We sell recovery aids online to people who practise at home after a stroke. We need a powered rehabilitation glove that closes and opens a hand that can't move by itself, with the equipment that drives it.

1. Volume and price: 20,000 sets a year, for the middle of the market.
2. Fit: right hand, size L, 185 to 200 mm long. A helper must be able to open it wide, lay the hand in and adjust it without tools.
3. Motion: each digit is driven separately, both closing and opening. The joint bends should add up to 180° on a finger and 100° on the thumb. One digit closes in about 1 s, all five in 3 s.
4. Grip: hold 0.2 kg at each fingertip, with the palm free for a cup or ball.
5. Safety: the force on a digit must stay limited if the controls fail. Without power the hand must go slack.
6. Wear: 500,000 open-and-close cycles, against sweating skin, wiped with mild cleaner.
7. Equipment on the table: at most 260 x 160 x 90 mm, with the line to the hand unplugged. People will lean on it, so allow 100 N on top. The line must reach 0.8 m. The whole set weighs no more than 1.5 kg.
8. Power: 3 h of use on a charge, recharged overnight from our stock adapter (9 V, 4 A, 5.5 x 2.1 mm barrel plug).
9. It must take the sensing glove that we already sell for the healthy hand, and copy its movements. That glove has one bend sensor a digit, 25 kohm straight to 100 kohm curled, with a common return, on a six-pole M8 plug to IEC 61076-2-104.
10. Shipping and returns: it goes by parcel carrier, with shocks of 50 g in the box and any battery under 100 Wh. The line must unplug by hand, yet stand a tug of 50 N. Our returns desk must be able to repair a damaged line end with a screwdriver.

Processes and suppliers are open.

## Design

**What the hand asks for**

The largest moment comes from 0.2 kg at the tip of a straight long finger. From its first bend to the pad of the fingertip is 4.5 x 23 = 103.5 mm, so that bend needs 0.2 x 9.81 x 0.1035 = 0.20 N m. Opening the hand needs force in the other direction.

**Decisions**

1. **Air drives the digits.** Tendons are the alternative. On a finger 19 mm thick their lever is about 10 mm, so each pulls 20 N. Two a digit make ten cables, and the closing five run through the palm, where the cup goes. Air needs one line a digit, works from the back of the hand, and pressure limits its force.

2. **Valves stay on the table.** Five valves on the glove would save four tubes, but add 5 x 16 = 80 g and wiring to a weak hand. Five 7 x 4 mm polyurethane tubes in one flat hose, 35 mm wide, keep the glove free of electrics.

3. **A bellows over a tape that can't stretch.** Each digit carries a bellows with its axis 16 mm above the cloth. Under the cloth lies a coated polyester tape, 21 x 0.5 mm. Pressure lengthens the bellows, the tape keeps its length, and the digit curls. Vacuum straightens it. There is no pin to line up with a knuckle.
   - Mean radius is 33/4 - 0.3 = 7.95 mm, so the area is 199 mm². At 1 bar that gives 20 N, and on a lever of 17.95 mm, 0.36 N m.
   - At -0.5 bar it pulls 10 N, or 0.18 N m, helped by the folds' own spring.
   - The tape is sized for a thrust of 26 N, above the 22 N at 1.1 bar. Beside the stud holes 14.6 x 0.5 mm is left, so the stress is 3.6 MPa.

4. **Clips every 23 mm.** A clip is 9 mm long, which leaves 14 mm for four folds. Index, middle and ring have seven fold groups, thumb and little finger five. Five groups bend on each long finger (40° each), four on the little finger (50°) and three on the thumb (37°).

5. **The groups behind the knuckles feed cloth.** The tape runs about 12.5 mm above a finger's joint centres, so a 200° curl takes 3.49 x 12.5 = 44 mm of extra length. No tape lies under the groups on the back of the hand. There the neoprene stretches by an estimated 16 mm a group at 1 bar and feeds the digit forward.

6. **Copolyester elastomer, 0.6 mm thick.** The crests stand 28.5 mm over the tape. At 50° a group's 14 mm opens there to 2 x (7 cos 25° + 28.5 sin 25°) = 37 mm. Eight half-folds of 5.4 mm give 43 mm of wall, so most of this is unfolding. A thicker wall would take torque from the curled digit. The grade has no plasticiser to lose to sweat and cleaner.

7. **Studs carry the clips through the cloth.** A PA6 plate inside the glove sends two barbed prongs through the cloth, and through the tape where it runs, into each acetal clip or holder. A 1 mm felt pad covers the plate toward the skin.

8. **One cloth for the back, an open palm.** The back of the hand and all five digits are cut in one piece of 2 mm stretch neoprene. The glove opens flat at wrist and palm, and closes with hook and loop.

9. **One pump, nine valves.** A 10 L/min diaphragm pump gives pressure and vacuum. Four valves set the direction and five choose digits. All are open without power, so the fingers vent. The controller stops at +1.0 and -0.5 bar. A relief valve at 1.1 bar and a vacuum breaker at 0.55 bar act without it. The relief valve caps the air's closing torque at about 0.39 N m. A program that hangs could leave pump and valves on and keep the hand clenched, so a watchdog timer on the power board feeds them only while the program sends it pulses. It cuts off the pump and all nine valves 0.5 s after the last pulse, which also vents the fingers.

10. **The valve row sets the case's width.** Nine valves at 14 mm take 125 mm of the 135 mm inside a 140 mm case. Battery, valves and pump lie in the base, the power board on pillars above battery and pump, and the control board under the lid.

11. **A plug with five ports.** Plain spigots enter O-rings in the socket. Two latch arms of unequal height stop it from going in upside down. Two screws clamp the hose in the grip, so the returns desk can open it, cut a tube back and push it on again.

12. **Power.** The pack holds 7.4 V x 6 Ah = 44 Wh. A 1.5 A charger fills it in about 5 h. The sensing glove has its own M8 socket, whose sunk contacts the barrel plug can't touch.

**How the pieces are made**

- Cloth, tapes, hook patches and felt: steel-rule dies. The pocket tips are stretched over a pad.
- Bellows: blow moulded in one length a digit with the folds open, then heat-set closed. No joint lies in a fold.
- Clips and holders: injection moulded in acetal with one slide. At 520,000 clips a year, one moulding serves every middle position.
- Plug, grip, socket, manifold and shells: injection moulded ABS, flame-retardant for the shells, with draft along the pull.
- Valve and battery plates: stamped galvanised steel, 1.21 mm.
- Stud plates: injection moulded PA6. Pump sleeve: moulded rubber.
- Panel and window: die-cut polycarbonate.
- Bought: pump, valves, safety valves, battery, hoses, O-rings, sockets, switches and screws.

**Order of assembly**

1. Join the back to the wrist panel, bond the tapes under the digits and bind the cuff. Sew pockets and straps, and fold them back.
2. Snap clips and holders over each bellows, then fix it to the cloth with the stud plates.
3. Push the hose onto the plug's barbs, lay both in the grip and screw the cover down. Glue the other ends into the bellows and close the strap over the tubes.
4. Fit the switch, the charging jack and the sensing glove's socket into the base's back wall from outside, then pump, valve bank and battery from above. Connect the hoses.
5. Screw in the power board and plug in its leads. Plug the lid's single ribbon, then close the case with four screws from below.

**Check against the brief**

| Need | Verdict |
|---|---|
| Volume, price | Processes suit 20,000 a year; not costed, so the price stays open until the parts are quoted |
| Fit, 185 to 200 mm | To be tested on hands, as is getting a stiff hand's fingertips into the pockets. Hook and loop adjusts without tools |
| 180° and 100° | Missed on all four fingers by the estimate, to be tested on the thumb. The bends allow 200° and 111°, but the feed gives a long finger about 32 of its 44 mm and the little finger 16. The cloth must stretch for the rest. 180° takes 3.14 x 12.5 = 39 mm: the little finger needs a second group behind its knuckle, with room made for it beside the ring finger's bellows and before the wrist strap, and all four need softer cloth there. Whether 0.18 N m opens a stiff hand is to be tested |
| 1 s and 3 s | To be tested for one digit, missed by the estimate for all five. One digit takes 0.06 L and all five 0.3 L: 0.4 s and 1.8 s at the pump's free flow. If that falls evenly to nothing at 1.2 bar, reaching 1.0 bar takes 1.2 x ln 6 = 2.15 times as long: 0.8 s and 3.9 s. The pump needs about 13 L/min |
| 0.2 kg at each tip | To be tested. Straight, a long finger has 0.36 against 0.20 N m. At full curl the little finger keeps an estimated 0.06 to 0.09 N m and needs about 0.07, so the thinner folds must leave it more. The palm is open but for a 20 mm strap |
| Limited force, slack without power | Limit met: for closing, about 0.39 N m at the relief valve; for opening, 0.36 x 0.55 = 0.20 N m at the vacuum breaker, plus the folds' spring. Slackness missed by the estimate: all valves open and vent, but from a full curl the folds' own spring still draws a long finger straight with an estimated 0.2 N m. The folds need a thinner wall; how thin, and whether it then holds the 1.2 bar at which the pump stalls, keeps its shape under vacuum and still opens the hand with less help from the spring, must be worked out |
| 500,000 cycles | To be tested; the folds' strain at full curl is the risk, and must be worked out with the thinner wall. Tests must also cover pump and valves, and cloth, felt and glue against sweat and cleaner |
| 260 x 160 x 90 mm | Met: 231 x 140 x 75 mm over sockets and feet |
| 100 N on top | To be tested; the roof is 2 mm thick under its film, with no post at its middle. The ribbon's connector stands 3.9 mm below it, the display 0.5 mm below its window and the lamps 0.4 mm below the film: the sag must be worked out, and ribs or a post added if they touch |
| 0.8 m reach | Met: about 0.9 m free from a 1 m hose |
| 1.5 kg | To be tested. The pieces add up to about 1,460 g by rough densities, and the leads and the boards' small components come on top. Whether they fit in the 40 g left, with the larger pump and the clamp at the wrist, must be worked out |
| 3 h, overnight charge | Met by calculation: 44 Wh / 11 W = 4 h; 5 h to charge |
| Sensing glove | Socket and inputs met; copying to be tested. With one manifold, digits that close and digits that open take turns |
| 50 g, under 100 Wh | Battery met at 44 Wh; shocks to be tested |
| Tug of 50 N, repair | Tug to be tested: the jaws should hold 100 N, but the latches and the glue at the glove take it too. Pinching the latches frees the plug by hand; the force needed is to be measured. Repair met at the plug with two screws, missed at the glove, where the tubes are glued in. The hose must end at the wrist on barbs in a screwed clamp, with short tubes on to the bellows; that must share the 40 g left under 1.5 kg with the leads and the boards' small components |

Two demands fall on the control program. It must drop each valve to 60 % duty after 50 ms, or the valves overheat their ABS ribs. Whether they stay shut at that duty on an empty pack must be measured. And its main loop must send the watchdog's pulses itself: a hardware timer would go on sending them after the program hangs.

The model that follows doesn't have four changes yet: the little finger's second group with the softer cloth behind the knuckles, the thinner folds, the larger pump, and the hose's clamp at the wrist. All of them hold up its release: the slack hand for safety, the others because the brief asks for them.

design.py (build123d, millimetres) builds the pieces and their assembly, and ends with product, the parts list, where each made piece names the folder of its shop programs. Its other words: bodies: what moves as one, the first standing still; joins: how the copies of a body hold; joints: a tree, each at 0 in the pose drawn; springs: their two ends; cables: drawn only; order: each copy with the way it comes from, and how far; show: about six seconds of the product at work; stands: false if it is held, hung or bolted down; mounted: what a wall, door or bench holds; flexes: a piece that bends as the hinge; slings: cloth or cord fast to two bodies; bends: pressed aside as the other moves; limbs: a latch, tab or flap that bends as part of its piece; yearly: how many are made in a year; spec: the ratings, loads, sizes and flows of such a product; drives: what moves each axis; tools: tool points with their payload. Part 1 of 2:

FILE: design.py
"""Pneumatic hand rehabilitation glove, right hand, size L, with its hose and pump unit."""

import math
from collections import namedtuple
from functools import cache

from build123d import *


# ---------------------------------------------------------------- sizes of the actuators
PITCH = 23  # from clip to clip
AXIS_H = 16  # bellows axis over the cloth
CLIP_W, CLIP_D, FOOT_W, FOOT_H = 9, 18.5, 16.6, 5
CREST_D, ROOT_D, FOLDS = 21, 12, 4
BELLOWS_GRADE = "copolyester elastomer TPC-ET, 85 Shore A (30 D), black, for skin contact, no plasticiser"
SKIN = 0.6  # at crests, flanks and roots alike: the parison is extruded thicker where it becomes a crest
OPEN_PITCH, OPEN_CREST_D = 47, 17  # it is blown with its folds further open than any curl draws them, and then heat-set closed
CREST_R, ROOT_R = 1.1, 0.5
NECK_D, NECK_L, NECK_GROOVE, THROAT = 14, 7.6, 3, 0.9  # a groove in its middle keeps a neck round under vacuum; a keyhole's throat is this part of its seat
WAIST_D, BEAD_X = 11, 2.4  # each end has a bead behind the collar of its holder, on which the vacuum pulls
NOZZLE_D, NOZZLE_BORE, NOZZLE_END, TUBE_IN = 8, 7.1, 5.5, 10.5  # the tube is glued in a nozzle on the axis
STUD_L, STUD_W, PRONG_T, STUD_IN, STUD_PLAY = 14, 5, 2.2, 11.6, 0.2  # over the two prongs
STUD_BARB, STUD_BARB_W, STUD_BARB_Z, STUD_BARB_H = 0.8, 4, 6.5, 2.4
PLATE_L, PLATE_W, PLATE_R, PLATE_T, CLAMPED = 17, 14, 5, 1.8, 1.7  # the plate squeezes the cloth to CLAMPED under a clip's foot
FELT, FELT_OVER = 1, 1  # a felt pad covers each plate and its edges
STAY_W, STAY_T, STAY_OVER, STAY_R = 21, 0.5, 7, 6  # coated polyester weave that does not stretch, between cloth and plates
PLATE_Z, BEND_Z = CLAMPED + STAY_T, CLAMPED + STAY_T / 2  # the plate's face and the middle of the tape, under a clip's foot
BARB_D, BARB_RIDGE, BARB_L, BARB_BORE = 4.05, 4.5, 7, 2.2  # for polyurethane tube of 4 mm bore and silicone hose of 3 mm
LONG, SHORT = 7, 5  # fold groups of the two lengths of bellows
DRAFT = 1
UP, DOWN = (Align.CENTER, Align.CENTER, Align.MIN), (Align.CENTER, Align.CENTER, Align.MAX)

# Root holder in the flat pattern, heading from -x toward +y, fold groups, those of them that lie still on the hand, whole curl.
Digit = namedtuple("Digit", "x y heading groups still curl")
DIGITS = {
    "thumb": Digit(-25, -60.5, -25, SHORT, 2, 111),
    "index": Digit(-43, -19, -7, LONG, 2, 200),
    "middle": Digit(-49, -0.7, 2, LONG, 2, 200),
    "ring": Digit(-35, 17, 10, LONG, 2, 200),
    "little": Digit(-45, 35.5, 21.5, SHORT, 1, 200),
}

# ---------------------------------------------------------------- sizes of the cloth
WRIST_Z = 80
CLOTH, TAPE, THREAD = 2, 1, 0.6  # stretch neoprene faced with jersey: 0.6 N for each mm of width doubles its length
FINGER_W, KNUCKLE_W, THUMB_W, TIP_OVER = 28, 25, 35, 8
POCKET_DEPTH, POCKET_TIP_DEPTH = {FINGER_W: 23, THUMB_W: 26}, {FINGER_W: 16, THUMB_W: 20}  # drawn filled to the tip, by a finger 19 thick and 13 at the nail or a thumb of 22 and 16
STITCH, EDGE_STITCH, HEM = 4.5, 2.3, 2
JOINT_X = 6  # the one orange cloth is drawn in shares, one a link, that end so far past each stud

# A form is how flat-cut cloth lies when it is worn: a middle facet, the facets toward -y, and those toward +y.
# Each facet: turn about the forearm, flare toward the fingers, distance from the origin, radius of the fold that leads to it.
HAND = ((0, 3, 23),
        ((-8, 3, 24.1, 24), (-38, 6.5, 32.4, 22), (-58, 9, 38.5, 14), (-132, 24, 43, 14), (-180, 10, 33, 20)),
        ((15, 8.5, 26.3, 12), (75, 23, 40, 14), (125, 19, 42, 16), (180, 10, 36, 22)))  # palm side
STRAP = ((0, 11, 36.4), ((-40, 21, 49.5, 30), (-108.5, 22.9, 49.9, 13), (-132, 24, 46, 17)), ((58, 5, 43.5, 12), (125, 19, 44, 14)))  # it holds the tubes down
PALM = ((180, 10, 35), ((125, 19, 45, 24), (75, 23, 43, 19)), ((-132, 24, 45, 22),))
FINGER = ((0, 0, 0), ((-25, 0, 4.5, 12),), ((25, 0, 4.5, 12),))
KNUCKLE = ((0, 0, 0), ((-25, 3, 5.7, 12),), ((25, 3, 5.7, 12),))
THUMB = ((0, 0, 0), ((-25, 0, 6, 16),), ((25, 0, 6, 16),))

# ---------------------------------------------------------------- sizes of the hose and the pump unit
TUBE_D, TUBE_BORE = 7, 4  # the glove's tubes
HOSE_D, HOSE_BORE = 6, 3  # silicone hoses in the unit: a barb stretches them by half, so they press on it with 3 bar
RIBBON_Y, LOOP_X, LOOP_R = 10, 360, 125  # the hose leaves the wrist and turns on the table
CASE_L, CASE_W, CASE_H, CORNER, EDGE, WALL, FEET = 220, 140, 72, 20, 6, 2.5, 3
SPLIT_Z, AIR_Z, UPPER_Z, TOWER_Z, BOARD_Z, BOARD_T = 28, 20, 38, 56, 61, 1.6
RIB, PILOT, BOSS_D, PLATE = 1.5, 2.3, 6, 1.21  # pilot hole for 2.9 mm tapping screws; steel of the two plates
TOWERS = [(x, y) for x in (-90, 90) for y in (-59, 59)]
PANEL_L, PANEL_W, PANEL_R, PANEL_T = 200, 120, 11, 0.5
WINDOW_T = WALL - PANEL_T  # the clear window is stuck under the panel and backs it over the display
SOCKET_X, SOCKET_W, SOCKET_H, SOCKET_DEEP, PORT_PITCH = 107.1, 72, 16, 12.5, 10
PORTS = [k * PORT_PITCH for k in range(-2, 3)]
MOUTH_W, MOUTH_H, MOUTH_L, FRONT_T = 66, 13, 5, 1.8  # the socket's front lies in its mouth and shuts the O-rings in
SPIGOT_D, SPIGOT_IN, SPIGOT_LEAD, PORT_D = 5.5, 6, 1.6, 6.3  # a spigot has 0.4 of play all round, and only its O-ring touches it
RING_D, RING_CORD, GLAND_D, GLAND_L = 5, 2, 8.6, 2.7  # O-rings 5 x 2, greased, squeezed by 22 % (14 % at the limits); the plug goes in with about 30 N
PLUG_W, PLUG_H, PLUG_FLOAT = 50, 9, 0.2
GRIP_L, GRIP_H, GRIP_WALL = 50, 16, 1.7
NOSE_X = FRONT_T + 0.2  # the air holds the grip back against its hooks, and their play lies at its nose
GRIP_W, FLANGE_X = PLUG_W + 2 * (PLUG_FLOAT + GRIP_WALL), NOSE_X + GRIP_WALL + 0.1  # the plug's flange lies between two walls of the grip
JAW_X, JAW_GAP = 38, 6.2  # a rib and the end wall of each half squeeze the hose: it holds a pull of about 100 N
GRIP_SCREWS, GRIP_SEAT = [(43, -22), (43, 22)], 3.8
LATCH_Y, LATCH_T, LATCH_L, LATCH_ROOT, HOOK, LATCH_H = 30, 3, 16, 21, 1, {1: 6.5, -1: 5}  # unequal arms key the plug
LEAD_IN, LEAD_IN_L = 1.2, 2.5  # above and below each arm's tip
VALVE_X, VALVE_L, VALVE_W, VALVE_H, VALVE_PITCH = 45, 24, 13, 15, 14
VALVES = dict(zip(("intake", "draw", *DIGITS, "fill", "exhaust"), (k * VALVE_PITCH for k in range(-4, 5))))
COUPLING_L = 2 * BARB_L + 1
MANIFOLD_D, GALLERY_D, MANIFOLD_L, NIPPLE = 12, 8, 100, 7
CRADLE_Y, CRADLE_L = 35, 9  # two buttresses take the 13 N with which the air pushes the manifold off its hoses
MANIFOLD_X, FORK_X, FORK_Y, FORK_L = VALVE_X - VALVE_L / 2 - COUPLING_L - NIPPLE, VALVE_X + VALVE_L / 2 + COUPLING_L, 3.5 * VALVE_PITCH, 8
VALVE_SCREWS = [(x, side * y) for x, y in ((-17, FORK_Y - VALVE_PITCH), (17, FORK_Y - VALVE_PITCH)) for side in (-1, 1)]
PUMP_X, PUMP_Y, MOTOR_D, MOTOR_L, HEAD_Y, HEAD_Z = -57, 5, 28, 45, 36, 7
SLEEVE_X, SLEEVE_L, EAR_Y, EAR_Z, EAR_T = 19, 30, 23, -10, 3
EAR_SQUEEZE, WASHER_T = 0.4, 0.8  # a boss passes through each rubber ear and takes the screw's force
PACK_X, PACK_Y, PACK_L, PACK_W, PACK_Z, PACK_SCREW = -44, -44, 68, 37, 4.5, 40
PAD = 2  # foam tape of 3, squeezed under each steel plate
BACK_Z, SWITCH_Y, JACK_Y = 16, -22, 8  # rocker switch 19 x 13; barrel jack 5.5 x 2.1 for the charger
MIRROR_Y, MIRROR_FLAT = 32, 3.3  # the mirror glove's six-pole M8 socket; the flat on its thread keeps it from turning in the wall
MICRO_T, MICRO_PRESSED, MICRO_HOLES, MICRO_LUGS = 5.3, 5.7, (0, 13), (0, 7.5)
MICRO_X = SOCKET_X - LATCH_L - MICRO_PRESSED  # the plug's wider arm presses the microswitch as it latches
POWER_X, POWER_Z, POWER_L, POWER_W = -48, 50, 104, 100  # the power board lies face up on four pillars of the base
PILLAR_D, PILLAR_CORE, PILLAR_Y = 7.4, 4, 14  # the front pair stands between pump and manifold
CONTROL_X, CONTROL_L, CONTROL_W = 55, 70, 100
BOARD_EDGE = 5  # from a board's edges to its screws
SENSOR_X, SENSOR_Y, SENSOR_H = -50, -22.5, 5
SENSOR_HOSE_D, TAP_D, TAP_L, TAP_BORE = 5, 3.2, 5.5, 1.2  # the nozzle of the XGZP6847A, and its twin on the manifold
DISPLAY, DISPLAY_L, DISPLAY_W = (0, 28), 50.3, 19
KEYS = [(k * 13, -32) for k in range(-2, 3)]  # start and pause, mode, finger, more, less
LAMPS = [(k * 10, 11) for k in range(-2, 3)]
BUZZER = (0, -41)
LAMP_TOP = CASE_H - PANEL_T - 0.4  # each lamp stands in a hole of the roof, close under the panel
CHARGE_LAMP = (-76, 36)  # lit while charging, dark when full, blinking on a fault
WIRE_D, WIRE_BEND = 1.2, 4
# Connectors: pins in a row, their pitch; the header's length, width and height; the height with its plug.
Connector = namedtuple("Connector", "pins pitch long wide high mated")
CONNECTORS = {
    "Small connector": Connector(2, 2, 5.9, 4.5, 6, 8),  # JST PH
    "Mirror connector": Connector(6, 2, 13.9, 4.5, 6, 8),
    "Power connector": Connector(2, 2.5, 7.4, 5.75, 7, 9.8),  # JST XH
    "Battery connector": Connector(3, 2.5, 9.9, 5.75, 7, 9.8),
    "Charger connector": Connector(4, 2.5, 12.4, 5.75, 7, 9.8),
    "Ribbon connector": Connector(8, 2.54, 28, 8.9, 9, 14),  # IEC 60603-13
}
# On the power board, in the unit's frame; their pins run along y. Each but the ribbon's lies at the edge where its lead comes up, the valves' in the valves' order.
HEADERS = {**{name: (-10, y * 9 / VALVE_PITCH, "Small connector") for name, y in VALVES.items()}, "plug": (-10, 45, "Small connector"), "mirror": (-93, 28, "Mirror connector"),
           "pump": (-34, 43, "Power connector"), "switch": (-93, -20, "Power connector"), "battery": (-93, -32, "Battery connector"), "charger": (-93, 8, "Charger connector"),
           "link": (-36, -8, "Ribbon connector")}
LINK_CONTROL = (CONTROL_X - 29, HEADERS["link"][1])  # the other end of the 16-core ribbon; pin 1 and the red core lie toward +y at both
UNIT = Pos(45, RIBBON_Y + 2 * LOOP_R, FEET)


# ---------------------------------------------------------------- cloth: from the flat pattern to the worn shape
Fold = namedtuple("Fold", "before at across width angle radius")


def facet(row, lift):
    """The plane of one row of a form."""
    turn, flare = math.radians(row[0]), math.radians(row[1])
    normal = Vector(math.sin(flare), math.cos(flare) * math.sin(turn), math.cos(flare) * math.cos(turn))
    return Plane(normal * (row[2] + lift), x_dir=Vector(1, 0, 0) - normal * normal.X, z_dir=normal)


def rolled(fold, run):
    """Where the flat pattern lies after that much of it has gone round the fold."""
    centre, hinge = fold.at - Vector(0, 0, fold.radius), Vector(0, 0, 1).cross(fold.across)
    return fold.before * Location(centre, hinge, fold.angle * run / fold.width) * Location(-centre - fold.across * run)


@cache
def folds(form, thick=CLOTH, lift=0):
    """The place of the form's middle facet, and the folds on each side of it, in the flat pattern."""
    sides = []
    for rows in form[1:]:
        place, side = facet(form[0], lift).location, []
        for row in rows:
            ahead = Plane(place.inverse() * facet(row, lift).location)
            angle, radius = math.acos(ahead.z_dir.Z), row[3] + lift
            across = Vector(ahead.z_dir.X, ahead.z_dir.Y).normalized()
            start = ahead.origin.dot(ahead.z_dir) / math.sin(angle) - radius * math.tan(angle / 2)
            side.append(Fold(place, across * start, across, angle * (radius - thick / 2), math.degrees(angle), radius))
            place = rolled(side[-1], side[-1].width)
        sides.append(side)
    return facet(form[0], lift).location, sides


def on_cloth(form, x, y, thick=CLOTH, lift=0):
    """Where a point of the flat pattern lies on the outside of the worn cloth, with z standing out."""
    place, sides = folds(form, thick, lift)
    for side in sides:
        for fold in side:
            run = (Vector(x, y) - fold.at).dot(fold.across)
            if run <= 0:
                break
            place = rolled(fold, min(run, fold.width))
    return place * Pos(x, y)


def blank(corners, studs=()):
    """A die-cut blank from its corners (x, y, radius), less two holes at each stud (x, y, angle)."""
    with BuildSketch() as cut:
        Polygon(*[corner[:2] for corner in corners], align=None)
        for x, y, radius in corners:
            if radius:
                fillet(cut.vertices().sort_by_distance((x, y, 0))[0], radius)
        for x, y, angle in studs:
            with Locations(Pos(x, y) * Rot(0, 0, angle)), GridLocations(0, STUD_L - PRONG_T, 1, 2):
                RectangleRounded(STUD_W + 0.4, PRONG_T + 1, 1, mode=Mode.SUBTRACT)
    return cut.faces().sort_by(SortBy.AREA)[-1]


def between(face, fold, start, end):
    """The part of a flat face that lies between two distances from the start of a fold."""
    band = Plane(fold.at, x_dir=fold.across, z_dir=(0, 0, 1)) * Pos((start + end) / 2, 0) * Face.make_rect(end - start, 1000)
    common = face.intersect(band)
    return Compound(common.faces() if common else [])


def worn(face, form, thick=CLOTH, lift=0):
    """The blank as it lies on its form: flats and rolled folds, cut square to the cloth along the blank's edges."""
    place, sides = folds(form, thick, lift)
    middle = spare = Face(face.outer_wire().offset_2d(0.4))
    parts = []
    for side in sides:
        rest = spare
        middle = between(middle, side[0], -500, 0)
        for fold, after in zip(side, [*side[1:], None]):
            frame = Plane(fold.at, x_dir=fold.across, z_dir=(0, 0, 1)).location
            if (zone := between(rest, fold, 0, fold.width)).faces():
                box = zone.moved(frame.inverse()).bounding_box()
                edge = Face.make_rect(box.size.Y, thick, Plane.YZ).moved(Pos(0, box.center().Y, -thick / 2))
                parts.append(Solid.revolve(edge, fold.angle, Axis((0, 0, -fold.radius), (0, 1, 0))).moved(fold.before * frame))
            if not (rest := between(rest, fold, fold.width, 500)).faces():
                break
            flat = between(rest, after, -500, 0) if after else rest
            parts += [Solid.extrude(f, (0, 0, -thick)).moved(rolled(fold, fold.width)) for f in flat.faces()]
    first, *others = [Solid.extrude(f, (0, 0, -thick)).moved(place) for f in middle.faces()] + parts
    cloth = first.fuse(*others, tol=1e-4).solid()
    for wire in face.wires():
        knife = []
        for edge in wire.edges():
            count = max(8, int(edge.length))
            steps = [k / count for k in range(count + 1)]
            spots = [on_cloth(form, (edge @ s).X, (edge @ s).Y, thick, lift) for s in steps]
            rails = [Edge.make_spline([(spot * Pos(0, 0, z)).position for spot in spots], parameters=steps) for z in (0.4, -thick - 0.4)]
            knife.append(Face.make_surface_from_curves(*rails))
        cloth = max(cloth.split(Shell(knife), keep=Keep.ALL), key=lambda solid: solid.volume)
    with BuildPart() as piece:
        add(cloth)
    return piece.part


def spot(name, along, across=0):
    """A point of the hand's flat pattern, measured from a digit's root holder; across runs toward the little finger."""
    digit = DIGITS[name]
    cos, sin = math.cos(math.radians(digit.heading)), math.sin(math.radians(digit.heading))
    return digit.x - along * cos + across * sin, digit.y + along * sin + across * cos


def knuckle(name, across, along=JOINT_X):
    """A point by the last stud on the hand, where a digit's cloth leaves it."""
    return spot(name, DIGITS[name].still * PITCH + along, across)


HAND_STUDS = [(*spot(name, k * PITCH), -digit.heading) for name, digit in DIGITS.items() for k in range(digit.still + 1)]
SEAM = [knuckle("thumb", -THUMB_W / 2 - 4, -6), knuckle("thumb", THUMB_W / 2, -6), (-74, -26), (-84, 0), (-69, 24), (-56, 40), (-48, 60)]  # between the orange and the black panel
WEB = [(*knuckle("index", -KNUCKLE_W / 2 - 2.8, 25), 0), (*knuckle("index", -KNUCKLE_W / 2 - 4.4, 18), 15), (-90, -44, 9), (-93, -66, 6),
       (*knuckle("thumb", THUMB_W / 2 + 4, 21), 3), (*knuckle("thumb", THUMB_W / 2, PITCH), 0)]  # the free edge between index and thumb
CUFF = [(76, 91), (54, 72), (37, 48), (27, 20), (26, -12), (34, -50), (49, -81), (63, -98)]  # the wrist opening
BINDING_W = 9
STRAP_W, SLEEVE_W, SLEEVE_END, STRAP_X = 36, 39, -15, -5
PATCH = [(-2, -53), (11, -47), (21, -75), (5, -78)]  # the box stitch


def curved(line):
    return [(x, y, 60 if 0 < k < len(line) - 1 else 0) for k, (x, y) in enumerate(line)]


def inside_cuff(by):
    return [(x - by * math.cos(y / 115), y + by * math.sin(y / 115)) for x, y in CUFF]


def back_blank():
    w = KNUCKLE_W / 2
    return blank([*[(x, y, 0) for x, y in SEAM], (*knuckle("little", w + 8, -3), 3), (*knuckle("little", w), 0), (*knuckle("little", -w), 0),
                  (*knuckle("ring", w - 1.5), 0), (*knuckle("ring", -w), 0), (*knuckle("ring", -w - 1.5), 0), (*knuckle("middle", w), 0), (*knuckle("middle", -w), 0),
                  (*knuckle("index", w + 0.5), 0), (*knuckle("index", -w), 0), (*knuckle("index", -w - 1.6, 25), 0), *WEB,
                  (*knuckle("thumb", THUMB_W / 2), 0), (*knuckle("thumb", -THUMB_W / 2), 0), (*knuckle("thumb", -THUMB_W / 2, 10), 0), (*knuckle("thumb", -THUMB_W / 2 - 4, 10), 3)], HAND_STUDS)


def whole_back_blank():
    """The orange cloth as it is cut: the back of the hand and all five digits in one, with a round end to each slit."""
    def digit(name, width):
        end = DIGITS[name].groups * PITCH + TIP_OVER
        return [(*spot(name, end, side * width / 2), width / 2 - 1) for side in (1, -1)]

    def slit(name, other, along, other_along):
        half, wide = KNUCKLE_W / 2 - 1.5, FINGER_W / 2
        return [(*knuckle(name, -wide, along + 1.5 * PITCH), 0), (*knuckle(name, -half, along), 1.2), (*knuckle(other, half - 0.5, other_along), 1.2), (*knuckle(other, wide, other_along + 1.5 * PITCH), 0)]

    studs = [(*spot(name, k * PITCH), -own.heading) for name, own in DIGITS.items() for k in range(own.still, own.groups + 1)]
    return blank([*[(x, y, 0) for x, y in SEAM], (*knuckle("little", KNUCKLE_W / 2 + 8, -3), 3), (*knuckle("little", FINGER_W / 2), 3),
                  *digit("little", FINGER_W), *slit("little", "ring", 17, 9), *digit("ring", FINGER_W), *slit("ring", "middle", 19, JOINT_X),
                  *digit("middle", FINGER_W), *slit("middle", "index", JOINT_X, 11), *digit("index", FINGER_W), *WEB,
                  *digit("thumb", THUMB_W), (*knuckle("thumb", -THUMB_W / 2, 10), 0), (*knuckle("thumb", -THUMB_W / 2 - 4, 10), 3)], studs)


def wrist_blank():
    palm = [(32, -129, 10), (8, -112, 25), (-44, -128, 8)]  # the palm is open
    flap = [(-30, 100, 8), (14, 88, 20), (52, 124, 12)]
    return blank([*palm, *[(x, y, 0) for x, y in SEAM], *flap, *curved(CUFF)], HAND_STUDS)


def binding_blank():
    return blank([*curved(CUFF), *curved(inside_cuff(BINDING_W)[::-1])])


def strap_blank():
    front, rear = STRAP_X - STRAP_W / 2, STRAP_X + STRAP_W / 2
    tab = [(20, -98.5, 6), (34, -113.5, 6), (45, -103, 6), (30.5, -87.5, 4)]  # goes on under the wrist
    return blank([(front + 3, 55, 60), (front, -14, 100), (-3, -87, 25), *tab, (32, -76, 20), (rear, -10, 60), (rear - 6, 52, 30), (14, 80, 2), (-12, 88, 2)])


def sleeve_blank():
    front, rear = STRAP_X - SLEEVE_W / 2, STRAP_X + SLEEVE_W / 2
    return blank([(front + 3, 44, 2), (front, SLEEVE_END - 3, 2), (rear, SLEEVE_END + 3, 2), (rear - 5, 42, 2)])


def patch_blank():
    return blank([(*PATCH[0], 1.5), (*PATCH[1], 1.5), (28, -76, 15), (29, -88, 6), (43, -103, 5), (34, -111.5, 5), (20.5, -97, 6), (6, -87, 10)])  # runs on to the strap's end and grips the wrist panel


def flap_patch_blank():
    return blank([(44, -98, 2), (55, -109, 2), (37, -127, 2), (26, -116, 2)])  # closes the wrist


def palm_strap_blank():
    return blank([(-43, -87, 6), (-23, -81, 6), (-30, -50, 60), (-30, 44, 2), (-50, 53, 2), (-50, -56, 60)])  # drawn let out; pulled on round the hand, it draws the open palm together


def palm_patch_blank():
    return blank([(-42, -84, 2), (-26, -75, 2), (-30, -56, 2), (-47, -63, 2)])  # hook tape; it grips the wrist panel wherever the strap is pulled to


def length_blank(root, width, tip=False):
    """One link's share of the whole back, with both holes of its stud."""
    end, radius = (PITCH + TIP_OVER, width / 2 - 1) if tip else (PITCH + JOINT_X, 0)
    return blank([(JOINT_X, -root / 2, 0), (end, -width / 2, radius), (end, width / 2, radius), (JOINT_X, root / 2, 0)], [(PITCH, 0, 0)])


def pocket_rim(form, width):
    """Half the width of a pocket, and the height at which it is sewn under the edge of the back."""
    edge = (on_cloth(form, 0, width / 2) * Pos(0, 0, -CLOTH)).position
    return round(edge.Y, 1), round(edge.Z + 0.4, 1)


def pocket_form(form, width):
    half = pocket_rim(form, width)[0]
    return (90.5, 0, half), ((-90.5, 0, half, half),)


def pocket_blank(form, width):
    """A half round with two straight walls; the middle of the round is the origin."""
    fold, wall = folds(pocket_form(form, width))[1][0][0], POCKET_DEPTH[width] - pocket_rim(form, width)[0]
    with BuildSketch() as cut:
        with Locations((PITCH / 2, fold.width / 2)):
            Rectangle(PITCH, fold.width + 2 * wall)
        with Locations((8, fold.width / 2)):
            SlotOverall(14, 7, rotation=90, mode=Mode.SUBTRACT)  # window at the finger's crease
    return cut.face()


# Die-cut pieces: blank, form, thickness, lift off the form.
CUT = {
    "back_panel": (back_blank, HAND, CLOTH, 0),
    "wrist_panel": (wrist_blank, HAND, CLOTH, 0),
    "cuff_binding": (binding_blank, HAND, TAPE, TAPE),
    "wrist_strap": (strap_blank, STRAP, CLOTH, 0),
    "strap_sleeve": (sleeve_blank, STRAP, CLOTH, CLOTH),
    "hook_patch": (patch_blank, STRAP, TAPE, -CLOTH),
    "flap_patch": (flap_patch_blank, HAND, TAPE, TAPE),
    "palm_strap": (palm_strap_blank, PALM, CLOTH, 0),
    "palm_patch": (palm_patch_blank, PALM, TAPE, -CLOTH),
    "knuckle_back": (lambda: length_blank(KNUCKLE_W, FINGER_W), KNUCKLE, CLOTH, 0),
    "finger_back": (lambda: length_blank(FINGER_W, FINGER_W), FINGER, CLOTH, 0),
    "fingertip_back": (lambda: length_blank(FINGER_W, FINGER_W, True), FINGER, CLOTH, 0),
    "thumb_back": (lambda: length_blank(THUMB_W, THUMB_W), THUMB, CLOTH, 0),
    "thumb_tip_back": (lambda: length_blank(THUMB_W, THUMB_W, True), THUMB, CLOTH, 0),
    "finger_pocket": (lambda: pocket_blank(FINGER, FINGER_W), pocket_form(FINGER, FINGER_W), CLOTH, 0),
    "thumb_pocket": (lambda: pocket_blank(THUMB, THUMB_W), pocket_form(THUMB, THUMB_W), CLOTH, 0),
}


def cut_piece(name):
    pattern, *lie = CUT[name]
    return worn(pattern(), *lie)


def make_back_panel():
    return cut_piece("back_panel")


def make_wrist_panel():
    return cut_piece("wrist_panel")


def make_cuff_binding():
    return cut_piece("cuff_binding")


def make_wrist_strap():
    return cut_piece("wrist_strap")


def make_strap_sleeve():
    return cut_piece("strap_sleeve")


def make_hook_patch():
    return cut_piece("hook_patch")


def make_flap_patch():
    return cut_piece("flap_patch")


def make_palm_strap():
    return cut_piece("palm_strap")


def make_palm_patch():
    return cut_piece("palm_patch")


def make_knuckle_back():
    return cut_piece("knuckle_back")


def make_finger_back():
    return cut_piece("finger_back")


def make_fingertip_back():
    return cut_piece("fingertip_back")


def make_thumb_back():
    return cut_piece("thumb_back")


def make_thumb_tip_back():
    return cut_piece("thumb_tip_back")


def make_finger_pocket():
    return cut_piece("finger_pocket")


def make_thumb_pocket():
    return cut_piece("thumb_pocket")


def pocket_pad(form, width, inset, back=0, up=0):
    """A fingertip: round below, and rising to the tip. Its rim is z = 0."""
    half, end = pocket_rim(form, width)[0], PITCH + TIP_OVER
    slope = (POCKET_DEPTH[width] - POCKET_TIP_DEPTH[width]) / end
    floor = lambda x: -POCKET_DEPTH[width] + slope * x + inset * math.hypot(1, slope)
    with BuildPart() as pad:
        with BuildSketch(Plane.XZ):
            Polygon((-20, floor(-20)), (end - inset, floor(end - inset)), (end - inset, 20), (-20, 20), align=None)
        extrude(amount=half - inset, both=True)
        fillet([e for e in pad.edges() if e.center().Z < 19 and e.center().X > -19], half - 0.3 - inset)
        split(bisect_by=Plane.YZ.offset(-back))
        split(bisect_by=Plane.XY.offset(up), keep=Keep.BOTTOM)
    return pad.part


def pocket_tip(form, width):
    outside, inside = pocket_pad(form, width, 0), pocket_pad(form, width, CLOTH)
    with BuildPart() as tip:
        add(outside)
        add(inside, mode=Mode.SUBTRACT)
    return tip.part


def make_finger_pocket_tip():
    return pocket_tip(FINGER, FINGER_W)


def make_thumb_pocket_tip():
    return pocket_tip(THUMB, THUMB_W)


# ---------------------------------------------------------------- actuators: x runs to the fingertip
def fold_arcs(middle, pitch, crest_d, inside):
    """Roots and crests of one fold group, each as three points. It begins and ends with a root, at a clip's face"""
    crest, root = crest_d / 2 - CREST_R, ROOT_D / 2 + ROOT_R
    step, rise = (pitch - CLIP_W) / FOLDS / 2, crest - root
    lean = math.atan2(step, rise) - math.asin((CREST_R + ROOT_R) / math.hypot(step, rise))
    cos, sin = math.cos(lean), math.sin(lean)
    arcs = []
    for k in range(-1, 2 * FOLDS):
        x = middle + (k + 1 - FOLDS) * step
        y, r, way = (root, ROOT_R + inside * SKIN, -1) if k % 2 else (crest, CREST_R - inside * SKIN, 1)
        arcs.append([(x - r * cos, y + way * r * sin), (x, y + way * r), (x + r * cos, y + way * r * sin)])
    return arcs


def bellows_body(groups, inside=False, longer=0, opened=False):
    """A digit's whole bellows as a solid, or the air in it: nozzle, fold groups, necks and closed tip. The root holder is the origin. opened: as it is first blown."""
    skin = SKIN if inside else 0
    pitch, crest_d = (OPEN_PITCH, OPEN_CREST_D) if opened else (PITCH, CREST_D)
    neck, waist, face, tip = NECK_D / 2 - skin, WAIST_D / 2 - skin, CLIP_W / 2 + ROOT_R, groups * pitch
    nozzle, end = (NOZZLE_BORE if inside else NOZZLE_D) / 2, -NOZZLE_END - longer
    with BuildPart() as body:
        with BuildSketch() as outline:
            with BuildLine():
                run = [(end, 0), (end, nozzle), (skin / 2 - BEAD_X, nozzle), (skin / 2, neck), (BEAD_X - skin - 0.4, neck), (BEAD_X - skin - 0.1, neck - 0.3),
                       (BEAD_X - skin, nozzle), (face + skin, nozzle), (face + skin, waist)]
                for k in range(1, groups + 1):
                    first, last = 1 if k == 1 else 0, -1 if k == groups else None  # at an end holder the flank runs on to the waist
                    for arc in fold_arcs((k - 0.5) * pitch, pitch, crest_d, inside)[first:last]:
                        Polyline(*run, arc[0])
                        ThreePointArc(*arc)
                        run = [arc[2]]
                    if k < groups:
                        half = [(0.4 + skin / 3, ROOT_D / 2 - skin), (NECK_GROOVE / 2 + skin / 3, neck), (NECK_L / 2 - skin, neck)]
                        run += [(k * pitch + side * x, y) for side in (-1, 1) for x, y in half[::side]]
                near, far, bevel = tip - BEAD_X + skin, tip + BEAD_X - skin, 1.5 - 0.6 * skin
                Polyline(*run, (tip - face - skin, waist), (near, waist), (near + 0.1, neck - 0.3), (near + 0.4, neck), (far - bevel, neck), (far, neck - bevel), (far, 0), (end, 0))
            make_face()
            corners = [(tip - face - skin, waist)]  # the end flanks' feet and the necks' shoulders
            if not inside:
                corners += [(face, nozzle), *[(k * pitch + side * NECK_L / 2, neck) for k in range(1, groups) for side in (-1, 1)]]
            fillet([outline.vertices().sort_by_distance((x, y, 0))[0] for x, y in corners], ROOT_R + skin)
        revolve(axis=Axis.X)
    return body.part


def fold_group(groups, k):
    """The k-th group of a bellows, from the middle of one neck to the next.
    A bellows is blown and fitted in one seamless length. It is parted only in the drawing, where each link has its own share"""
    outside, inside = bellows_body(groups), bellows_body(groups, inside=True)
    with BuildPart() as bellows:
        add(outside)
        add(inside, mode=Mode.SUBTRACT)
        if k > 1:
            split(bisect_by=Plane.YZ.offset((k - 1) * PITCH))
        if k < groups:
            split(bisect_by=Plane.YZ.offset(k * PITCH), keep=Keep.BOTTOM)
    return bellows.part


def make_root_bellows():
    return fold_group(LONG, 1)


def make_bellows():
    return fold_group(LONG, 2)


def make_tip_bellows():
    return fold_group(SHORT, SHORT)


def arch():
    """What clips and holders share: a round-headed block on a tapered foot, before it is cored."""
    r = CLIP_D / 2
    with BuildPart() as block:
        with BuildSketch(Plane.YZ):
            with BuildLine():
                Polyline((-r, 0), (-r, FOOT_H - AXIS_H), (-FOOT_W / 2, -AXIS_H), (FOOT_W / 2, -AXIS_H), (r, FOOT_H - AXIS_H), (r, 0))
                ThreePointArc((r, 0), (0, r), (-r, 0))
            make_face()
        extrude(amount=CLIP_W / 2, both=True, taper=DRAFT)
    return block.part


def stud_socket(chamber, longer=0):
    """Cored from below for a stud's prongs. In an end holder it goes on up as the chamber for the bellows' bead."""
    r, foot, top = NECK_D / 2 + 0.05, -AXIS_H - longer, NECK_D if chamber else STUD_IN + STUD_PLAY - AXIS_H
    lean = math.tan(math.radians(DRAFT / 2))
    half = lambda z: STUD_W / 2 + 0.05 - lean * z
    with BuildPart() as socket:
        with BuildSketch(Plane.YZ):
            with BuildLine():
                Polyline((-r, 0), (lean * foot - r, foot), (r - lean * foot, foot), (r, 0))
                ThreePointArc((r, 0), (0, r), (-r, 0))
            make_face()
        extrude(amount=CLIP_W / 2, both=True)
        with BuildSketch(Plane.XZ):
            Polygon((-half(foot), foot), (half(foot), foot), (half(top), top), (-half(top), top), align=None)
        extrude(amount=CLIP_D / 2, both=True, mode=Mode.INTERSECT)
    return socket.part


def keyhole(d, through=True):
    """The seat that snaps over a round of the bellows from above, and the grooves for the stud's barbs; cored from +x."""
    blind = (CLIP_W + STUD_BARB_W) / 2 + STUD_PLAY
    with BuildPart() as seat:
        with BuildSketch(facing(CLIP_W / 2)):
            Circle(d / 2 + 0.1)
            with Locations((0, -AXIS_H / 2)):
                Rectangle(THROAT * d, AXIS_H)
        extrude(amount=-CLIP_W if through else -blind)
        with BuildSketch(facing(CLIP_W / 2, 0, STUD_BARB_Z + (STUD_BARB_H + STUD_PLAY) / 2 - AXIS_H)):
            Rectangle(STUD_L + 2 * STUD_BARB + STUD_PLAY, STUD_BARB_H + STUD_PLAY)
        extrude(amount=-CLIP_W if d == NECK_D else -blind)
    return seat.part


def holder(seat, chamber, edge):
    block, socket = arch(), stud_socket(chamber)
    with BuildPart() as clip:
        add(block)
        fillet(clip.faces().sort_by(Axis.X)[0].edges(), edge)
        fillet(clip.faces().sort_by(Axis.X)[-1].edges(), 0.5)
        for hollow in (seat, socket):
            add(hollow, mode=Mode.SUBTRACT)
    return clip.part


@cache
def barb():
    """A solid hose barb along z, from its root; the square back of its ridge bites."""
    r = BARB_D / 2
    with BuildPart() as nipple:
        with BuildSketch(Plane.XZ):
            Polygon((0, 0), (BARB_RIDGE / 2, 0), (r, BARB_L / 2), (BARB_RIDGE / 2, BARB_L / 2), (r - 0.05, BARB_L), (0, BARB_L), align=None)
        revolve(axis=Axis.Z)
    return nipple.part


def make_clip():
    return holder(keyhole(NECK_D), False, 0.5)


def make_tip_holder():
    return holder(keyhole(WAIST_D, through=False), True, 1.6)


def make_root_holder():
    return holder(keyhole(NOZZLE_D), True, 0.8)


def make_stud_plate():
    """Lies inside the glove. Its two prongs pass through two holes of tape and cloth, so both are captive.
    They spring inward by 0.7 (3 % of strain) to snap into a clip or holder, and their tips carry the bellows"""
    outer, inner, shoulder, top = STUD_L / 2, STUD_L / 2 - PRONG_T, PLATE_Z + STUD_BARB_Z, PLATE_Z + STUD_IN
    with BuildPart() as plate:
        with BuildSketch():
            RectangleRounded(PLATE_W, PLATE_L, PLATE_R)
        extrude(amount=-PLATE_T)
        fillet(plate.faces().sort_by(Axis.Z)[0].edges(), 1.2)
        with BuildSketch(Plane.YZ):
            Polygon((inner - 0.5, 0), (outer, 0), (outer, top - 0.5), (outer - 0.5, top), (inner + 0.8, top), (inner, top - 0.9), (inner, 0.5), align=None)
            mirror(about=Plane.YZ)
        extrude(amount=STUD_W / 2, both=True)
        with BuildSketch(Plane.YZ):
            Polygon((outer, shoulder), (outer + STUD_BARB, shoulder), (outer, shoulder + STUD_BARB_H), align=None)
            mirror(about=Plane.YZ)
        extrude(amount=STUD_BARB_W / 2, both=True)
        with BuildSketch(Plane.XZ):
            thinner = PLATE_W * math.tan(math.radians(DRAFT))
            Polygon((STUD_W / 2, 0), (STUD_W / 2 + PLATE_W, -thinner), (STUD_W / 2 + PLATE_W, 1), align=None)
            Polygon((0, -PLATE_T), (PLATE_W, -PLATE_T - 1), (PLATE_W, thinner - PLATE_T), align=None)
            mirror(about=Plane.YZ)
        extrude(amount=PLATE_L, both=True, mode=Mode.SUBTRACT)
    return plate.part


def stud_pad_blank():
    with BuildSketch() as cut:
        RectangleRounded(PLATE_W + 2 * FELT_OVER, PLATE_L + 2 * FELT_OVER, PLATE_R + FELT_OVER)
    return cut.face()


def make_stud_pad():
    return flat_piece(stud_pad_blank(), FELT)


def stay_blank(name):
    """One unbroken tape from a digit's knuckle stud to its tip stud takes the bellows' thrust, 26 N at most, on the studs' prongs.
    Behind the knuckle there is none: there the folds stretch the neoprene, 16 mm a group at 1 bar, and feed the digit the length that its knuckles take"""
    bends = DIGITS[name].groups - DIGITS[name].still
    near, far, half = -STAY_OVER, bends * PITCH + STAY_OVER, STAY_W / 2
    return blank([(near, -half, STAY_R), (far, -half, STAY_R), (far, half, STAY_R), (near, half, STAY_R)], [(k * PITCH, 0, 0) for k in range(bends + 1)])


def make_woven_stay_tape_long():
    return flat_piece(stay_blank("index"), STAY_T)


def make_woven_stay_tape_little():
    return flat_piece(stay_blank("little"), STAY_T)


def make_woven_stay_tape_thumb():
    return flat_piece(stay_blank("thumb"), STAY_T)


GLOVE = Pos(0, 0, WRIST_Z)


def seat(name, k):
    """Where the k-th holder of a digit stands on the cloth."""
    digit = DIGITS[name]
    return GLOVE * on_cloth(HAND, *spot(name, PITCH)) * Rot(0, 0, 180 - digit.heading) * Pos((k - 1) * PITCH, 0)


# ---------------------------------------------------------------- hose and plug
def hose(path, d, bore):
    with BuildPart() as tube:
        with BuildSketch(Plane(path @ 0, z_dir=path % 0)):
            Circle(d / 2)
            Circle(bore / 2, mode=Mode.SUBTRACT)
        sweep(path=path)
    return tube.part


# Where each tube passes under the wrist strap, from the wrist's axis.
UNDER_STRAP = {"thumb": [(-2, -48.5, 13.5), (0.5, -22, 26.5)], "index": [(-14, -11, 33.5)], "middle": [(-14, 4, 34)], "ring": [(-11.5, 15, 32)], "little": [(-12, 25, 29.5)]}
SOCKET = UNIT * Pos(SOCKET_X, 0, AIR_Z)
RIBBON_START = Vector(1, 0.05, -0.1).normalized()


@cache
def ribbon():
    """Stations along the flat hose. It twists half a turn on its way, and stands on edge where it turns on the table."""
    edge, count = 2.5 * TUBE_D + 2, 44
    turn = [(LOOP_X + LOOP_R * math.sin(math.radians(a)), RIBBON_Y + LOOP_R * (1 - math.cos(math.radians(a))), edge) for a in range(0, 181, 30)]
    middle = Edge.make_spline([(20, RIBBON_Y, WRIST_Z + 27), (85, RIBBON_Y + 3, WRIST_Z + 18), (190, RIBBON_Y + 2, 58), (275, RIBBON_Y, 29), *turn, (SOCKET * Pos(GRIP_L, 0)).position], [RIBBON_START, (-1, 0, 0)], scale=False)
    ease = lambda s: (1 - math.cos(math.pi * min(max(s, 0), 1))) / 2
    steps = [k / count for k in range(count)]
    return [Plane(middle @ s, x_dir=middle % s, z_dir=Vector(0, 0, 1) - (middle % s) * (middle % s).Z).location * Rot(-90 * (ease(s / 0.22) + ease((s - 0.8) / 0.2)), 0, 0) for s in steps]


def tube_path(name):
    lane = list(DIGITS).index(name) - 2
    side = lane * (TUBE_D + 0.05)
    port = seat(name, 0) * Pos(TUBE_IN - NOZZLE_END, 0, AXIS_H)
    start, free = port.position, (port * Pos(-TUBE_IN, 0)).position
    run = [(station * Pos(0, side)).position for station in ribbon()]
    barbs = FLANGE_X + WALL
    mouth, jaw, tip, end = [(SOCKET * Pos(x, y)).position for x, y in ((GRIP_L, side), (JAW_X, side), (barbs + BARB_L, lane * PORT_PITCH), (barbs, lane * PORT_PITCH))]
    along, inward = RIBBON_START, (-1, 0, 0)
    spans = [([free, *[(GLOVE * Pos(at)).position for at in UNDER_STRAP[name]], run[0]], [(free - start).normalized(), along]),
             ([*run, mouth], [along, inward]), ([mouth, jaw], [inward, inward]), ([jaw, tip], [inward, inward])]
    return Wire([Edge.make_line(start, free), *[Edge.make_spline(points, ends, scale=False) for points, ends in spans], Edge.make_line(tip, end)])


def make_thumb_tube():
    return hose(tube_path("thumb"), TUBE_D, TUBE_BORE)


def make_index_tube():
    return hose(tube_path("index"), TUBE_D, TUBE_BORE)


def make_middle_tube():
    return hose(tube_path("middle"), TUBE_D, TUBE_BORE)


def make_ring_tube():
    return hose(tube_path("ring"), TUBE_D, TUBE_BORE)


def make_little_tube():
    return hose(tube_path("little"), TUBE_D, TUBE_BORE)


def facing(x, y=0, z=0, way=1):
    """A plane at that point that looks along x."""
    return Plane((x, y, z), x_dir=(0, 1, 0), z_dir=(way, 0, 0))


def port_cores(way):
    """The plug's five bores, drafted from the back of its flange toward one end."""
    return [Solid.make_cone(BARB_BORE / 2 - 0.08, BARB_BORE / 2 + 0.11, 20, facing(FLANGE_X + WALL, y, way=way)) for y in PORTS]


def make_plug():
    """Five plain spigots, each drawn along its axis out of unbroken steel, so that no parting line crosses a seal."""
    nipple, lead = barb(), SPIGOT_LEAD - SPIGOT_IN
    r = lambda x: SPIGOT_D / 2 + (x + GLAND_L / 2) * math.tan(math.radians(DRAFT / 2))
    with BuildPart() as plug:
        with BuildSketch(facing(FLANGE_X + WALL, way=-1)):
            RectangleRounded(PLUG_W, PLUG_H, 1)
        extrude(amount=WALL, taper=DRAFT)
        for y in PORTS:
            with BuildSketch(Plane((0, y, 0))):
                Polygon((FLANGE_X, 0), (FLANGE_X, r(FLANGE_X)), (lead, r(lead)), (-SPIGOT_IN, r(lead) - 0.6), (-SPIGOT_IN, 0), align=None)
            revolve(axis=Axis((0, y, 0), (1, 0, 0)))
            with Locations(facing(FLANGE_X + WALL, y)):
                add(nipple)
        add(port_cores(1) + port_cores(-1), mode=Mode.SUBTRACT)
    return plug.part


def grip_body(way, inset=0):
    """The upper (1) or lower (-1) half of the grip, solid, or its two rooms: the nose, which enters the socket and holds the flange, and the body."""
    shoulder = FLANGE_X + WALL + 0.1
    with BuildPart() as body:
        for start, end, high in ((shoulder + inset, GRIP_L - inset, GRIP_H / 2), (NOSE_X + inset, shoulder + GRIP_WALL - inset, PLUG_H / 2 + PLUG_FLOAT + GRIP_WALL)):
            with BuildSketch(Plane(((start + end) / 2, 0, 0), x_dir=(1, 0, 0), z_dir=(0, 0, way))):
                Rectangle(end - start, GRIP_W - 2 * inset)
            block = extrude(amount=high - inset, taper=DRAFT / 2, mode=Mode.PRIVATE).solid()
            add(block.fillet(2 - inset, block.edges().filter_by(Axis.X).group_by(Axis.Z)[-(way > 0)]))
    return body.part


def grip_half(way, boss):
    outside, rooms = grip_body(way), grip_body(way, GRIP_WALL)
    with BuildPart() as half:
        add(outside)
        add(rooms, mode=Mode.SUBTRACT)
        with BuildSketch(Plane((JAW_X + RIB / 2, 0, 0), x_dir=(1, 0, 0), z_dir=(0, 0, way))):
            Rectangle(RIB, PLUG_W + GRIP_WALL)
        extrude(amount=GRIP_H / 2 - 1, taper=-DRAFT / 2)
        add([peg(x, y, way * (GRIP_H / 2 - 1), 0, boss) for x, y in GRIP_SCREWS])
        for way_in, d in ((-1, PORT_D), (1, TUBE_D + 0.9)):
            with Locations(*[facing(FLANGE_X + WALL / 2, y, way=way_in) for y in PORTS]):
                Cylinder(d / 2, WALL + GRIP_WALL, align=UP, mode=Mode.SUBTRACT)
        with BuildSketch(facing(JAW_X - 1)):
            SlotOverall(5 * TUBE_D + 0.6, JAW_GAP)
        extrude(amount=GRIP_L, mode=Mode.SUBTRACT)
    return half.part

def make_plug_grip():
    """The lower half. Its two square hooks bear the air's thrust on the plug, and let go when the pads are pinched."""
    half, wall = grip_half(-1, BOSS_D + 1), GRIP_W / 2
    inner, out, hook = LATCH_Y - LATCH_T / 2, LATCH_Y + LATCH_T / 2, -SOCKET_DEEP
    arm = [(LATCH_ROOT, inner), (LATCH_ROOT, wall - 1), (LATCH_ROOT + 8, wall - 1), (LATCH_ROOT + 8, wall + 1), (LATCH_ROOT + 1, out),
           (13.5, out), (12, out + 1.2), (7, out + 1.2), (5.5, out),
           (hook, out), (hook, out + HOOK), (hook - 0.7, out + HOOK), (-LATCH_L, out - 0.3), (-LATCH_L, inner)]
    with BuildPart() as grip:
        for side, high in LATCH_H.items():
            with BuildSketch():
                Polygon(*[(x, side * y) for x, y in arm][::side], align=None)
            extrude(amount=high / 2, both=True)
            with BuildSketch(Plane.XZ.offset(-side * LATCH_Y)):
                Polygon((-LATCH_L, high / 2 - LEAD_IN), (LEAD_IN_L - LATCH_L, high / 2), (-LATCH_L, high / 2), align=None)
                mirror(about=Plane.XZ)
            extrude(amount=LATCH_T, both=True, mode=Mode.SUBTRACT)
        Box(2 * GRIP_L, GRIP_W + 0.2, GRIP_H, align=UP, mode=Mode.SUBTRACT)  # the cover lies between the arms' roots
        add(half)
        add([peg(x, y, 0, GRIP_WALL - GRIP_H / 2, PILOT - 0.05, DRAFT / 2) for x, y in GRIP_SCREWS], mode=Mode.SUBTRACT)
    return grip.part


def cover_cores():
    return [peg(x, y, GRIP_H / 2 + 1, GRIP_SEAT, BOSS_D - 0.2) for x, y in GRIP_SCREWS]


def make_grip_cover():
    """Two screws draw it onto the hose; with it off, a tube can be cut back and put on its barb again."""
    half = grip_half(1, BOSS_D + 2.2)
    with BuildPart() as cover:
        add(half)
        add(cover_cores(), mode=Mode.SUBTRACT)
        with Locations(*GRIP_SCREWS):
            Hole(1.6)
    return cover.part


def socket_cores():
    """The five air passages, drafted from the barbs' tips toward the mouth."""
    return [Solid.make_cone(BARB_BORE / 2 + 0.3, BARB_BORE / 2, SOCKET_DEEP + BARB_L, facing(0, y, way=-1)) for y in PORTS]


def make_socket():
    """Each O-ring lies in an open counterbore, which one core pin forms."""
    nipple, ports = barb(), [(y, 0) for y in PORTS]
    with BuildPart() as socket:
        with BuildSketch(Plane.YZ):
            Rectangle(SOCKET_W + 8, SOCKET_H)
        extrude(amount=-WALL)
        with BuildSketch(Plane.YZ):
            Rectangle(SOCKET_W - 0.3, SOCKET_H)
        extrude(amount=MOUTH_L, taper=DRAFT)
        with BuildSketch(Plane.YZ):
            RectangleRounded(MOUTH_W, MOUTH_H, 1.5)
        extrude(amount=MOUTH_L, taper=-DRAFT, mode=Mode.SUBTRACT)
        with BuildSketch(facing(-WALL, way=-1)):
            RectangleRounded(MOUTH_W + 1, GLAND_D + 4, 2)
        extrude(amount=2, taper=DRAFT)
        with BuildSketch(facing(-WALL, way=-1)):
            with GridLocations(MOUTH_W - 9, 0, 2, 1):
                RectangleRounded(9, PORT_D + 4, 2)
        extrude(amount=SOCKET_DEEP - WALL, taper=DRAFT)
        with Locations(facing(-SOCKET_DEEP, way=-1)), Locations(*ports):
            Cone(PORT_PITCH / 2 + 0.6, PORT_PITCH / 2 + 0.4, SOCKET_DEEP - WALL, align=DOWN)
            add(nipple)
        with Locations(facing(0)), Locations(*ports):
            Cone(PORT_D / 2 - 0.06, PORT_D / 2 + 0.06, SOCKET_DEEP - 2, align=DOWN, mode=Mode.SUBTRACT)
            Cylinder(GLAND_D / 2, GLAND_L, align=DOWN, mode=Mode.SUBTRACT)
            Cone(GLAND_D / 2, GLAND_D / 2 + 0.2, 0.4, align=DOWN, mode=Mode.SUBTRACT)
        add(socket_cores(), mode=Mode.SUBTRACT)
        for side, high in LATCH_H.items():
            with BuildSketch(facing(-SOCKET_DEEP, side * (LATCH_Y - 0.6))):
                Rectangle(LATCH_T + 1.5, high + 0.4)
            extrude(amount=SOCKET_DEEP, taper=-DRAFT, mode=Mode.SUBTRACT)
    return socket.part


def make_socket_front():
    with BuildPart() as front:
        with BuildSketch(Plane.YZ):
            RectangleRounded(MOUTH_W - 0.2, MOUTH_H - 0.2, 1.5)
            with GridLocations(MOUTH_W, 0, 2, 1):  # the latch arms pass here
                RectangleRounded(MOUTH_W - GRIP_W + 0.4, LATCH_H[1] + 1.4, 0.5, mode=Mode.SUBTRACT)
        extrude(amount=FRONT_T, taper=DRAFT)
        with Locations(*[facing(FRONT_T, y) for y in PORTS]):
            CounterSinkHole(PORT_D / 2, PORT_D / 2 + 0.6, counter_sink_angle=60)
    return front.part


# ---------------------------------------------------------------- pump unit: z = 0 is the underside of the case
BACK_WALL = Pos(-CASE_L / 2, 0, SPLIT_Z) * Rot(0, -DRAFT, 0) * facing(0, 0, BACK_Z - SPLIT_Z, -1).location
POWER_SCREWS = [(x * (POWER_L / 2 - BOARD_EDGE), side * y) for x, y in ((-1, POWER_W / 2 - BOARD_EDGE), (1, PILLAR_Y)) for side in (-1, 1)]
PILLARS = [(POWER_X + x, y, POWER_Z) for x, y in POWER_SCREWS]
CONTROL_SCREWS = [(x * (CONTROL_L / 2 - BOARD_EDGE), y * (CONTROL_W / 2 - BOARD_EDGE)) for x in (-1, 1) for y in (-1, 1)]
VALVE_TOP, PACK_TOP = AIR_Z + VALVE_H / 2 + PAD, PACK_Z + PACK_W + PAD
POSTS = [*[(VALVE_X + x, y, VALVE_TOP) for x, y in VALVE_SCREWS], *[(PACK_X + side * PACK_SCREW, PACK_Y, PACK_TOP) for side in (-1, 1)]]
EARS = [(PUMP_X + SLEEVE_X, PUMP_Y + side * EAR_Y, AIR_Z + EAR_Z + EAR_T - EAR_SQUEEZE) for side in (-1, 1)]


def tub(inset, way):
    """Half of the case, solid, from the split upward (1) or downward (-1)."""
    deep = (CASE_H - SPLIT_Z if way > 0 else SPLIT_Z) - inset
    with BuildPart() as half:
        with BuildSketch(Plane((0, 0, SPLIT_Z), x_dir=(1, 0, 0), z_dir=(0, 0, way))):
            RectangleRounded(CASE_L - 2 * inset, CASE_W - 2 * inset, CORNER - inset)
        extrude(amount=deep, taper=DRAFT)
        fillet(half.faces().sort_by(Axis((0, 0, 0), (0, 0, way)))[-1].edges(), EDGE - inset)
    return half.part


def peg(x, y, root, tip, d, draft=DRAFT):
    """A drafted round from one height to another, d across at its tip."""
    high = abs(tip - root)
    return Solid.make_cone(d / 2 + high * math.tan(math.radians(draft)), d / 2, high, Plane((x, y, root), z_dir=(0, 0, tip - root)))


def socket_notch():
    return Solid.make_box(2 * WALL, SOCKET_W, 2 * SOCKET_H, Plane((CASE_L / 2 - WALL - 0.4, -SOCKET_W / 2, AIR_Z - SOCKET_H / 2)))


def back_holes(out=1):
    with BuildPart() as holes:
        with BuildSketch(facing(-CASE_L / 2 - out, 0, BACK_Z)):
            with Locations((SWITCH_Y, 0)):
                Rectangle(19.2, 12.9)
            with Locations((JACK_Y, 0), (MIRROR_Y, 0)):
                Circle(4.1)
            with Locations((MIRROR_Y + MIRROR_FLAT + 0.1, 0)):
                Rectangle(2, 8, align=(Align.MIN, Align.CENTER), mode=Mode.SUBTRACT)
        extrude(amount=out + WALL + 1)
    return holes.part


def underside_cores():
    return [*[peg(x, y, 0, TOWER_Z - WALL, 7) for x, y in TOWERS], *[peg(x, y, 0, z - 12, 2.8) for x, y, z in POSTS],
            *[peg(x, y, 0, z - 12, PILLAR_CORE) for x, y, z in PILLARS]]


def make_bottom_shell():
    outside, inside, holes = tub(0, -1), tub(WALL, -1), back_holes()
    guide = SOCKET_X - WALL - RIB / 2 - 0.1
    ribs = [*[(VALVE_X + x, 0, RIB, 9 * VALVE_PITCH, AIR_Z - VALVE_H / 2) for x in (-8, 8)],
            *[(MANIFOLD_X, y, MANIFOLD_D, RIB, AIR_Z - MANIFOLD_D / 2) for y in (-CRADLE_Y, CRADLE_Y)],
            *[(MANIFOLD_X - (MANIFOLD_D + CRADLE_L) / 2 + 0.1, y, CRADLE_L, RIB + 0.3, AIR_Z + MANIFOLD_D / 2) for y in (-CRADLE_Y, CRADLE_Y)],
            *[(guide, side * (SOCKET_W / 2 + 2), RIB + 0.3, 9, SPLIT_Z - 4) for side in (-1, 1)],
            *[(guide - 5.5, side * (SOCKET_W / 2 + 2), 11, RIB, SPLIT_Z - 6) for side in (-1, 1)],
            *[(PACK_X + x, PACK_Y, RIB, PACK_W + 2, PACK_Z) for x in (-22, 22)],
            *[(PACK_X + x, PACK_Y + side * (PACK_W + deep + 0.6) / 2, RIB, deep, 16) for x in (-26, 26) for side, deep in ((-1, 5.2), (1, 9))],
            *[(x, y, *size, AIR_Z + EAR_Z) for x, y, z in EARS for size in ((12, RIB), (RIB, 12))],
            *[(PACK_X + side * (PACK_L + 9 + 0.6) / 2, PACK_Y + 10, 9, RIB, 12) for side in (-1, 1)]]
    with BuildPart() as shell:
        add(outside)
        add(inside, mode=Mode.SUBTRACT)
        with BuildSketch(Plane.XY.offset(SPLIT_Z)):
            for inset, mode in ((1.35, Mode.ADD), (WALL, Mode.SUBTRACT)):
                RectangleRounded(CASE_L - 2 * inset, CASE_W - 2 * inset, CORNER - inset, mode=mode)
        extrude(amount=2)
        add([socket_notch(), holes], mode=Mode.SUBTRACT)
        for x, y, long, wide, top in ribs:
            with BuildSketch(Plane((x, y, WALL))):
                Rectangle(long, wide)
            extrude(amount=top - WALL, taper=DRAFT * 0.6)
        add([peg(x, y, WALL, TOWER_Z, 10.4) for x, y in TOWERS])
        add([peg(x, y, WALL, z, BOSS_D) for x, y, z in POSTS + EARS])
        add([peg(x, y, WALL, z, PILLAR_D) for x, y, z in PILLARS])
        add([peg(MICRO_X, LATCH_Y + y, WALL, AIR_Z - MICRO_T / 2, BOSS_D) for y in MICRO_HOLES])
        for y, d in zip(MICRO_HOLES, (3.1, PILOT)):
            with Locations((MICRO_X, LATCH_Y + y, AIR_Z - MICRO_T / 2)):
                Hole(d / 2, 14)
        add(underside_cores(), mode=Mode.SUBTRACT)
        with Locations(*[(x, y, TOWER_Z) for x, y in TOWERS]):
            Hole(1.65, WALL)
        with Locations(*POSTS, *EARS, *PILLARS):
            Hole(PILOT / 2, 10)
        with BuildSketch():  # the pump breathes and the buzzer sounds through these slots
            with Locations((80, 0)), GridLocations(0, 6, 1, 7):
                SlotOverall(22, 2.4)
        extrude(amount=WALL, mode=Mode.SUBTRACT)
    return shell.part


def make_top_shell():
    outside, inside, roof = tub(0, 1), tub(WALL, 1), CASE_H - WALL
    bosses = [*[(x, y, TOWER_Z) for x, y in TOWERS], *[(CONTROL_X + x, y, BOARD_Z) for x, y in CONTROL_SCREWS]]
    with BuildPart() as shell:
        add(outside)
        add(inside, mode=Mode.SUBTRACT)
        with BuildSketch(Plane.XY.offset(SPLIT_Z)):
            RectangleRounded(CASE_L - 2.4, CASE_W - 2.4, CORNER - 1.2)
        extrude(amount=2.3, mode=Mode.SUBTRACT)
        with BuildSketch(Plane.XY.offset(CASE_H)):
            RectangleRounded(PANEL_L + 0.6, PANEL_W + 0.6, PANEL_R + 0.3)
        extrude(amount=-PANEL_T, mode=Mode.SUBTRACT)
        with BuildSketch(Plane((CONTROL_X, 0, roof))):
            with Locations(DISPLAY):
                RectangleRounded(DISPLAY_L, DISPLAY_W, 1.5)
            with Locations(*LAMPS, (CHARGE_LAMP[0] - CONTROL_X, CHARGE_LAMP[1])):
                Circle(2)
        extrude(amount=WALL, mode=Mode.SUBTRACT)
        add([peg(x, y, roof, z, BOSS_D) for x, y, z in bosses])
        for x, y, z in bosses:
            with Locations((x, y, z)):
                Cylinder(PILOT / 2, roof - z, align=UP, mode=Mode.SUBTRACT)
    return shell.part


def panel_blank():
    """Smoke-tinted film, unbroken and stuck on all over: it seals the roof against spills. Lamps and display shine through windows in the print on its underside"""
    with BuildSketch() as cut:
        RectangleRounded(PANEL_L, PANEL_W, PANEL_R)
    return cut.face()


def window_blank():
    with BuildSketch() as cut:
        RectangleRounded(DISPLAY_L - 0.4, DISPLAY_W - 0.4, 1.5)
    return cut.face()


def valve_plate_blank():
    x, y = VALVE_SCREWS[-1]
    with BuildSketch() as cut:
        Rectangle(12, 9 * VALVE_PITCH - 2)
        with Locations((0, -y), (0, y)):
            Rectangle(2 * x + 12, 12)
        fillet(cut.vertices(), 2)
        with Locations(*VALVE_SCREWS):
            Circle(1.7, mode=Mode.SUBTRACT)
    return cut.face()


def battery_plate_blank():
    with BuildSketch() as cut:
        RectangleRounded(2 * PACK_SCREW + 12, 14, 4)
        with GridLocations(2 * PACK_SCREW, 0, 2, 1):
            Circle(1.7, mode=Mode.SUBTRACT)
    return cut.face()


def flat_piece(face, thick):
    with BuildPart() as piece:
        extrude(face, thick, dir=(0, 0, 1))
    return piece.part


def make_panel():
    return flat_piece(panel_blank(), PANEL_T)


def make_window():
    return flat_piece(window_blank(), WINDOW_T)


def make_valve_plate():
    return flat_piece(valve_plate_blank(), PLATE)


def make_battery_plate():
    return flat_piece(battery_plate_blank(), PLATE)
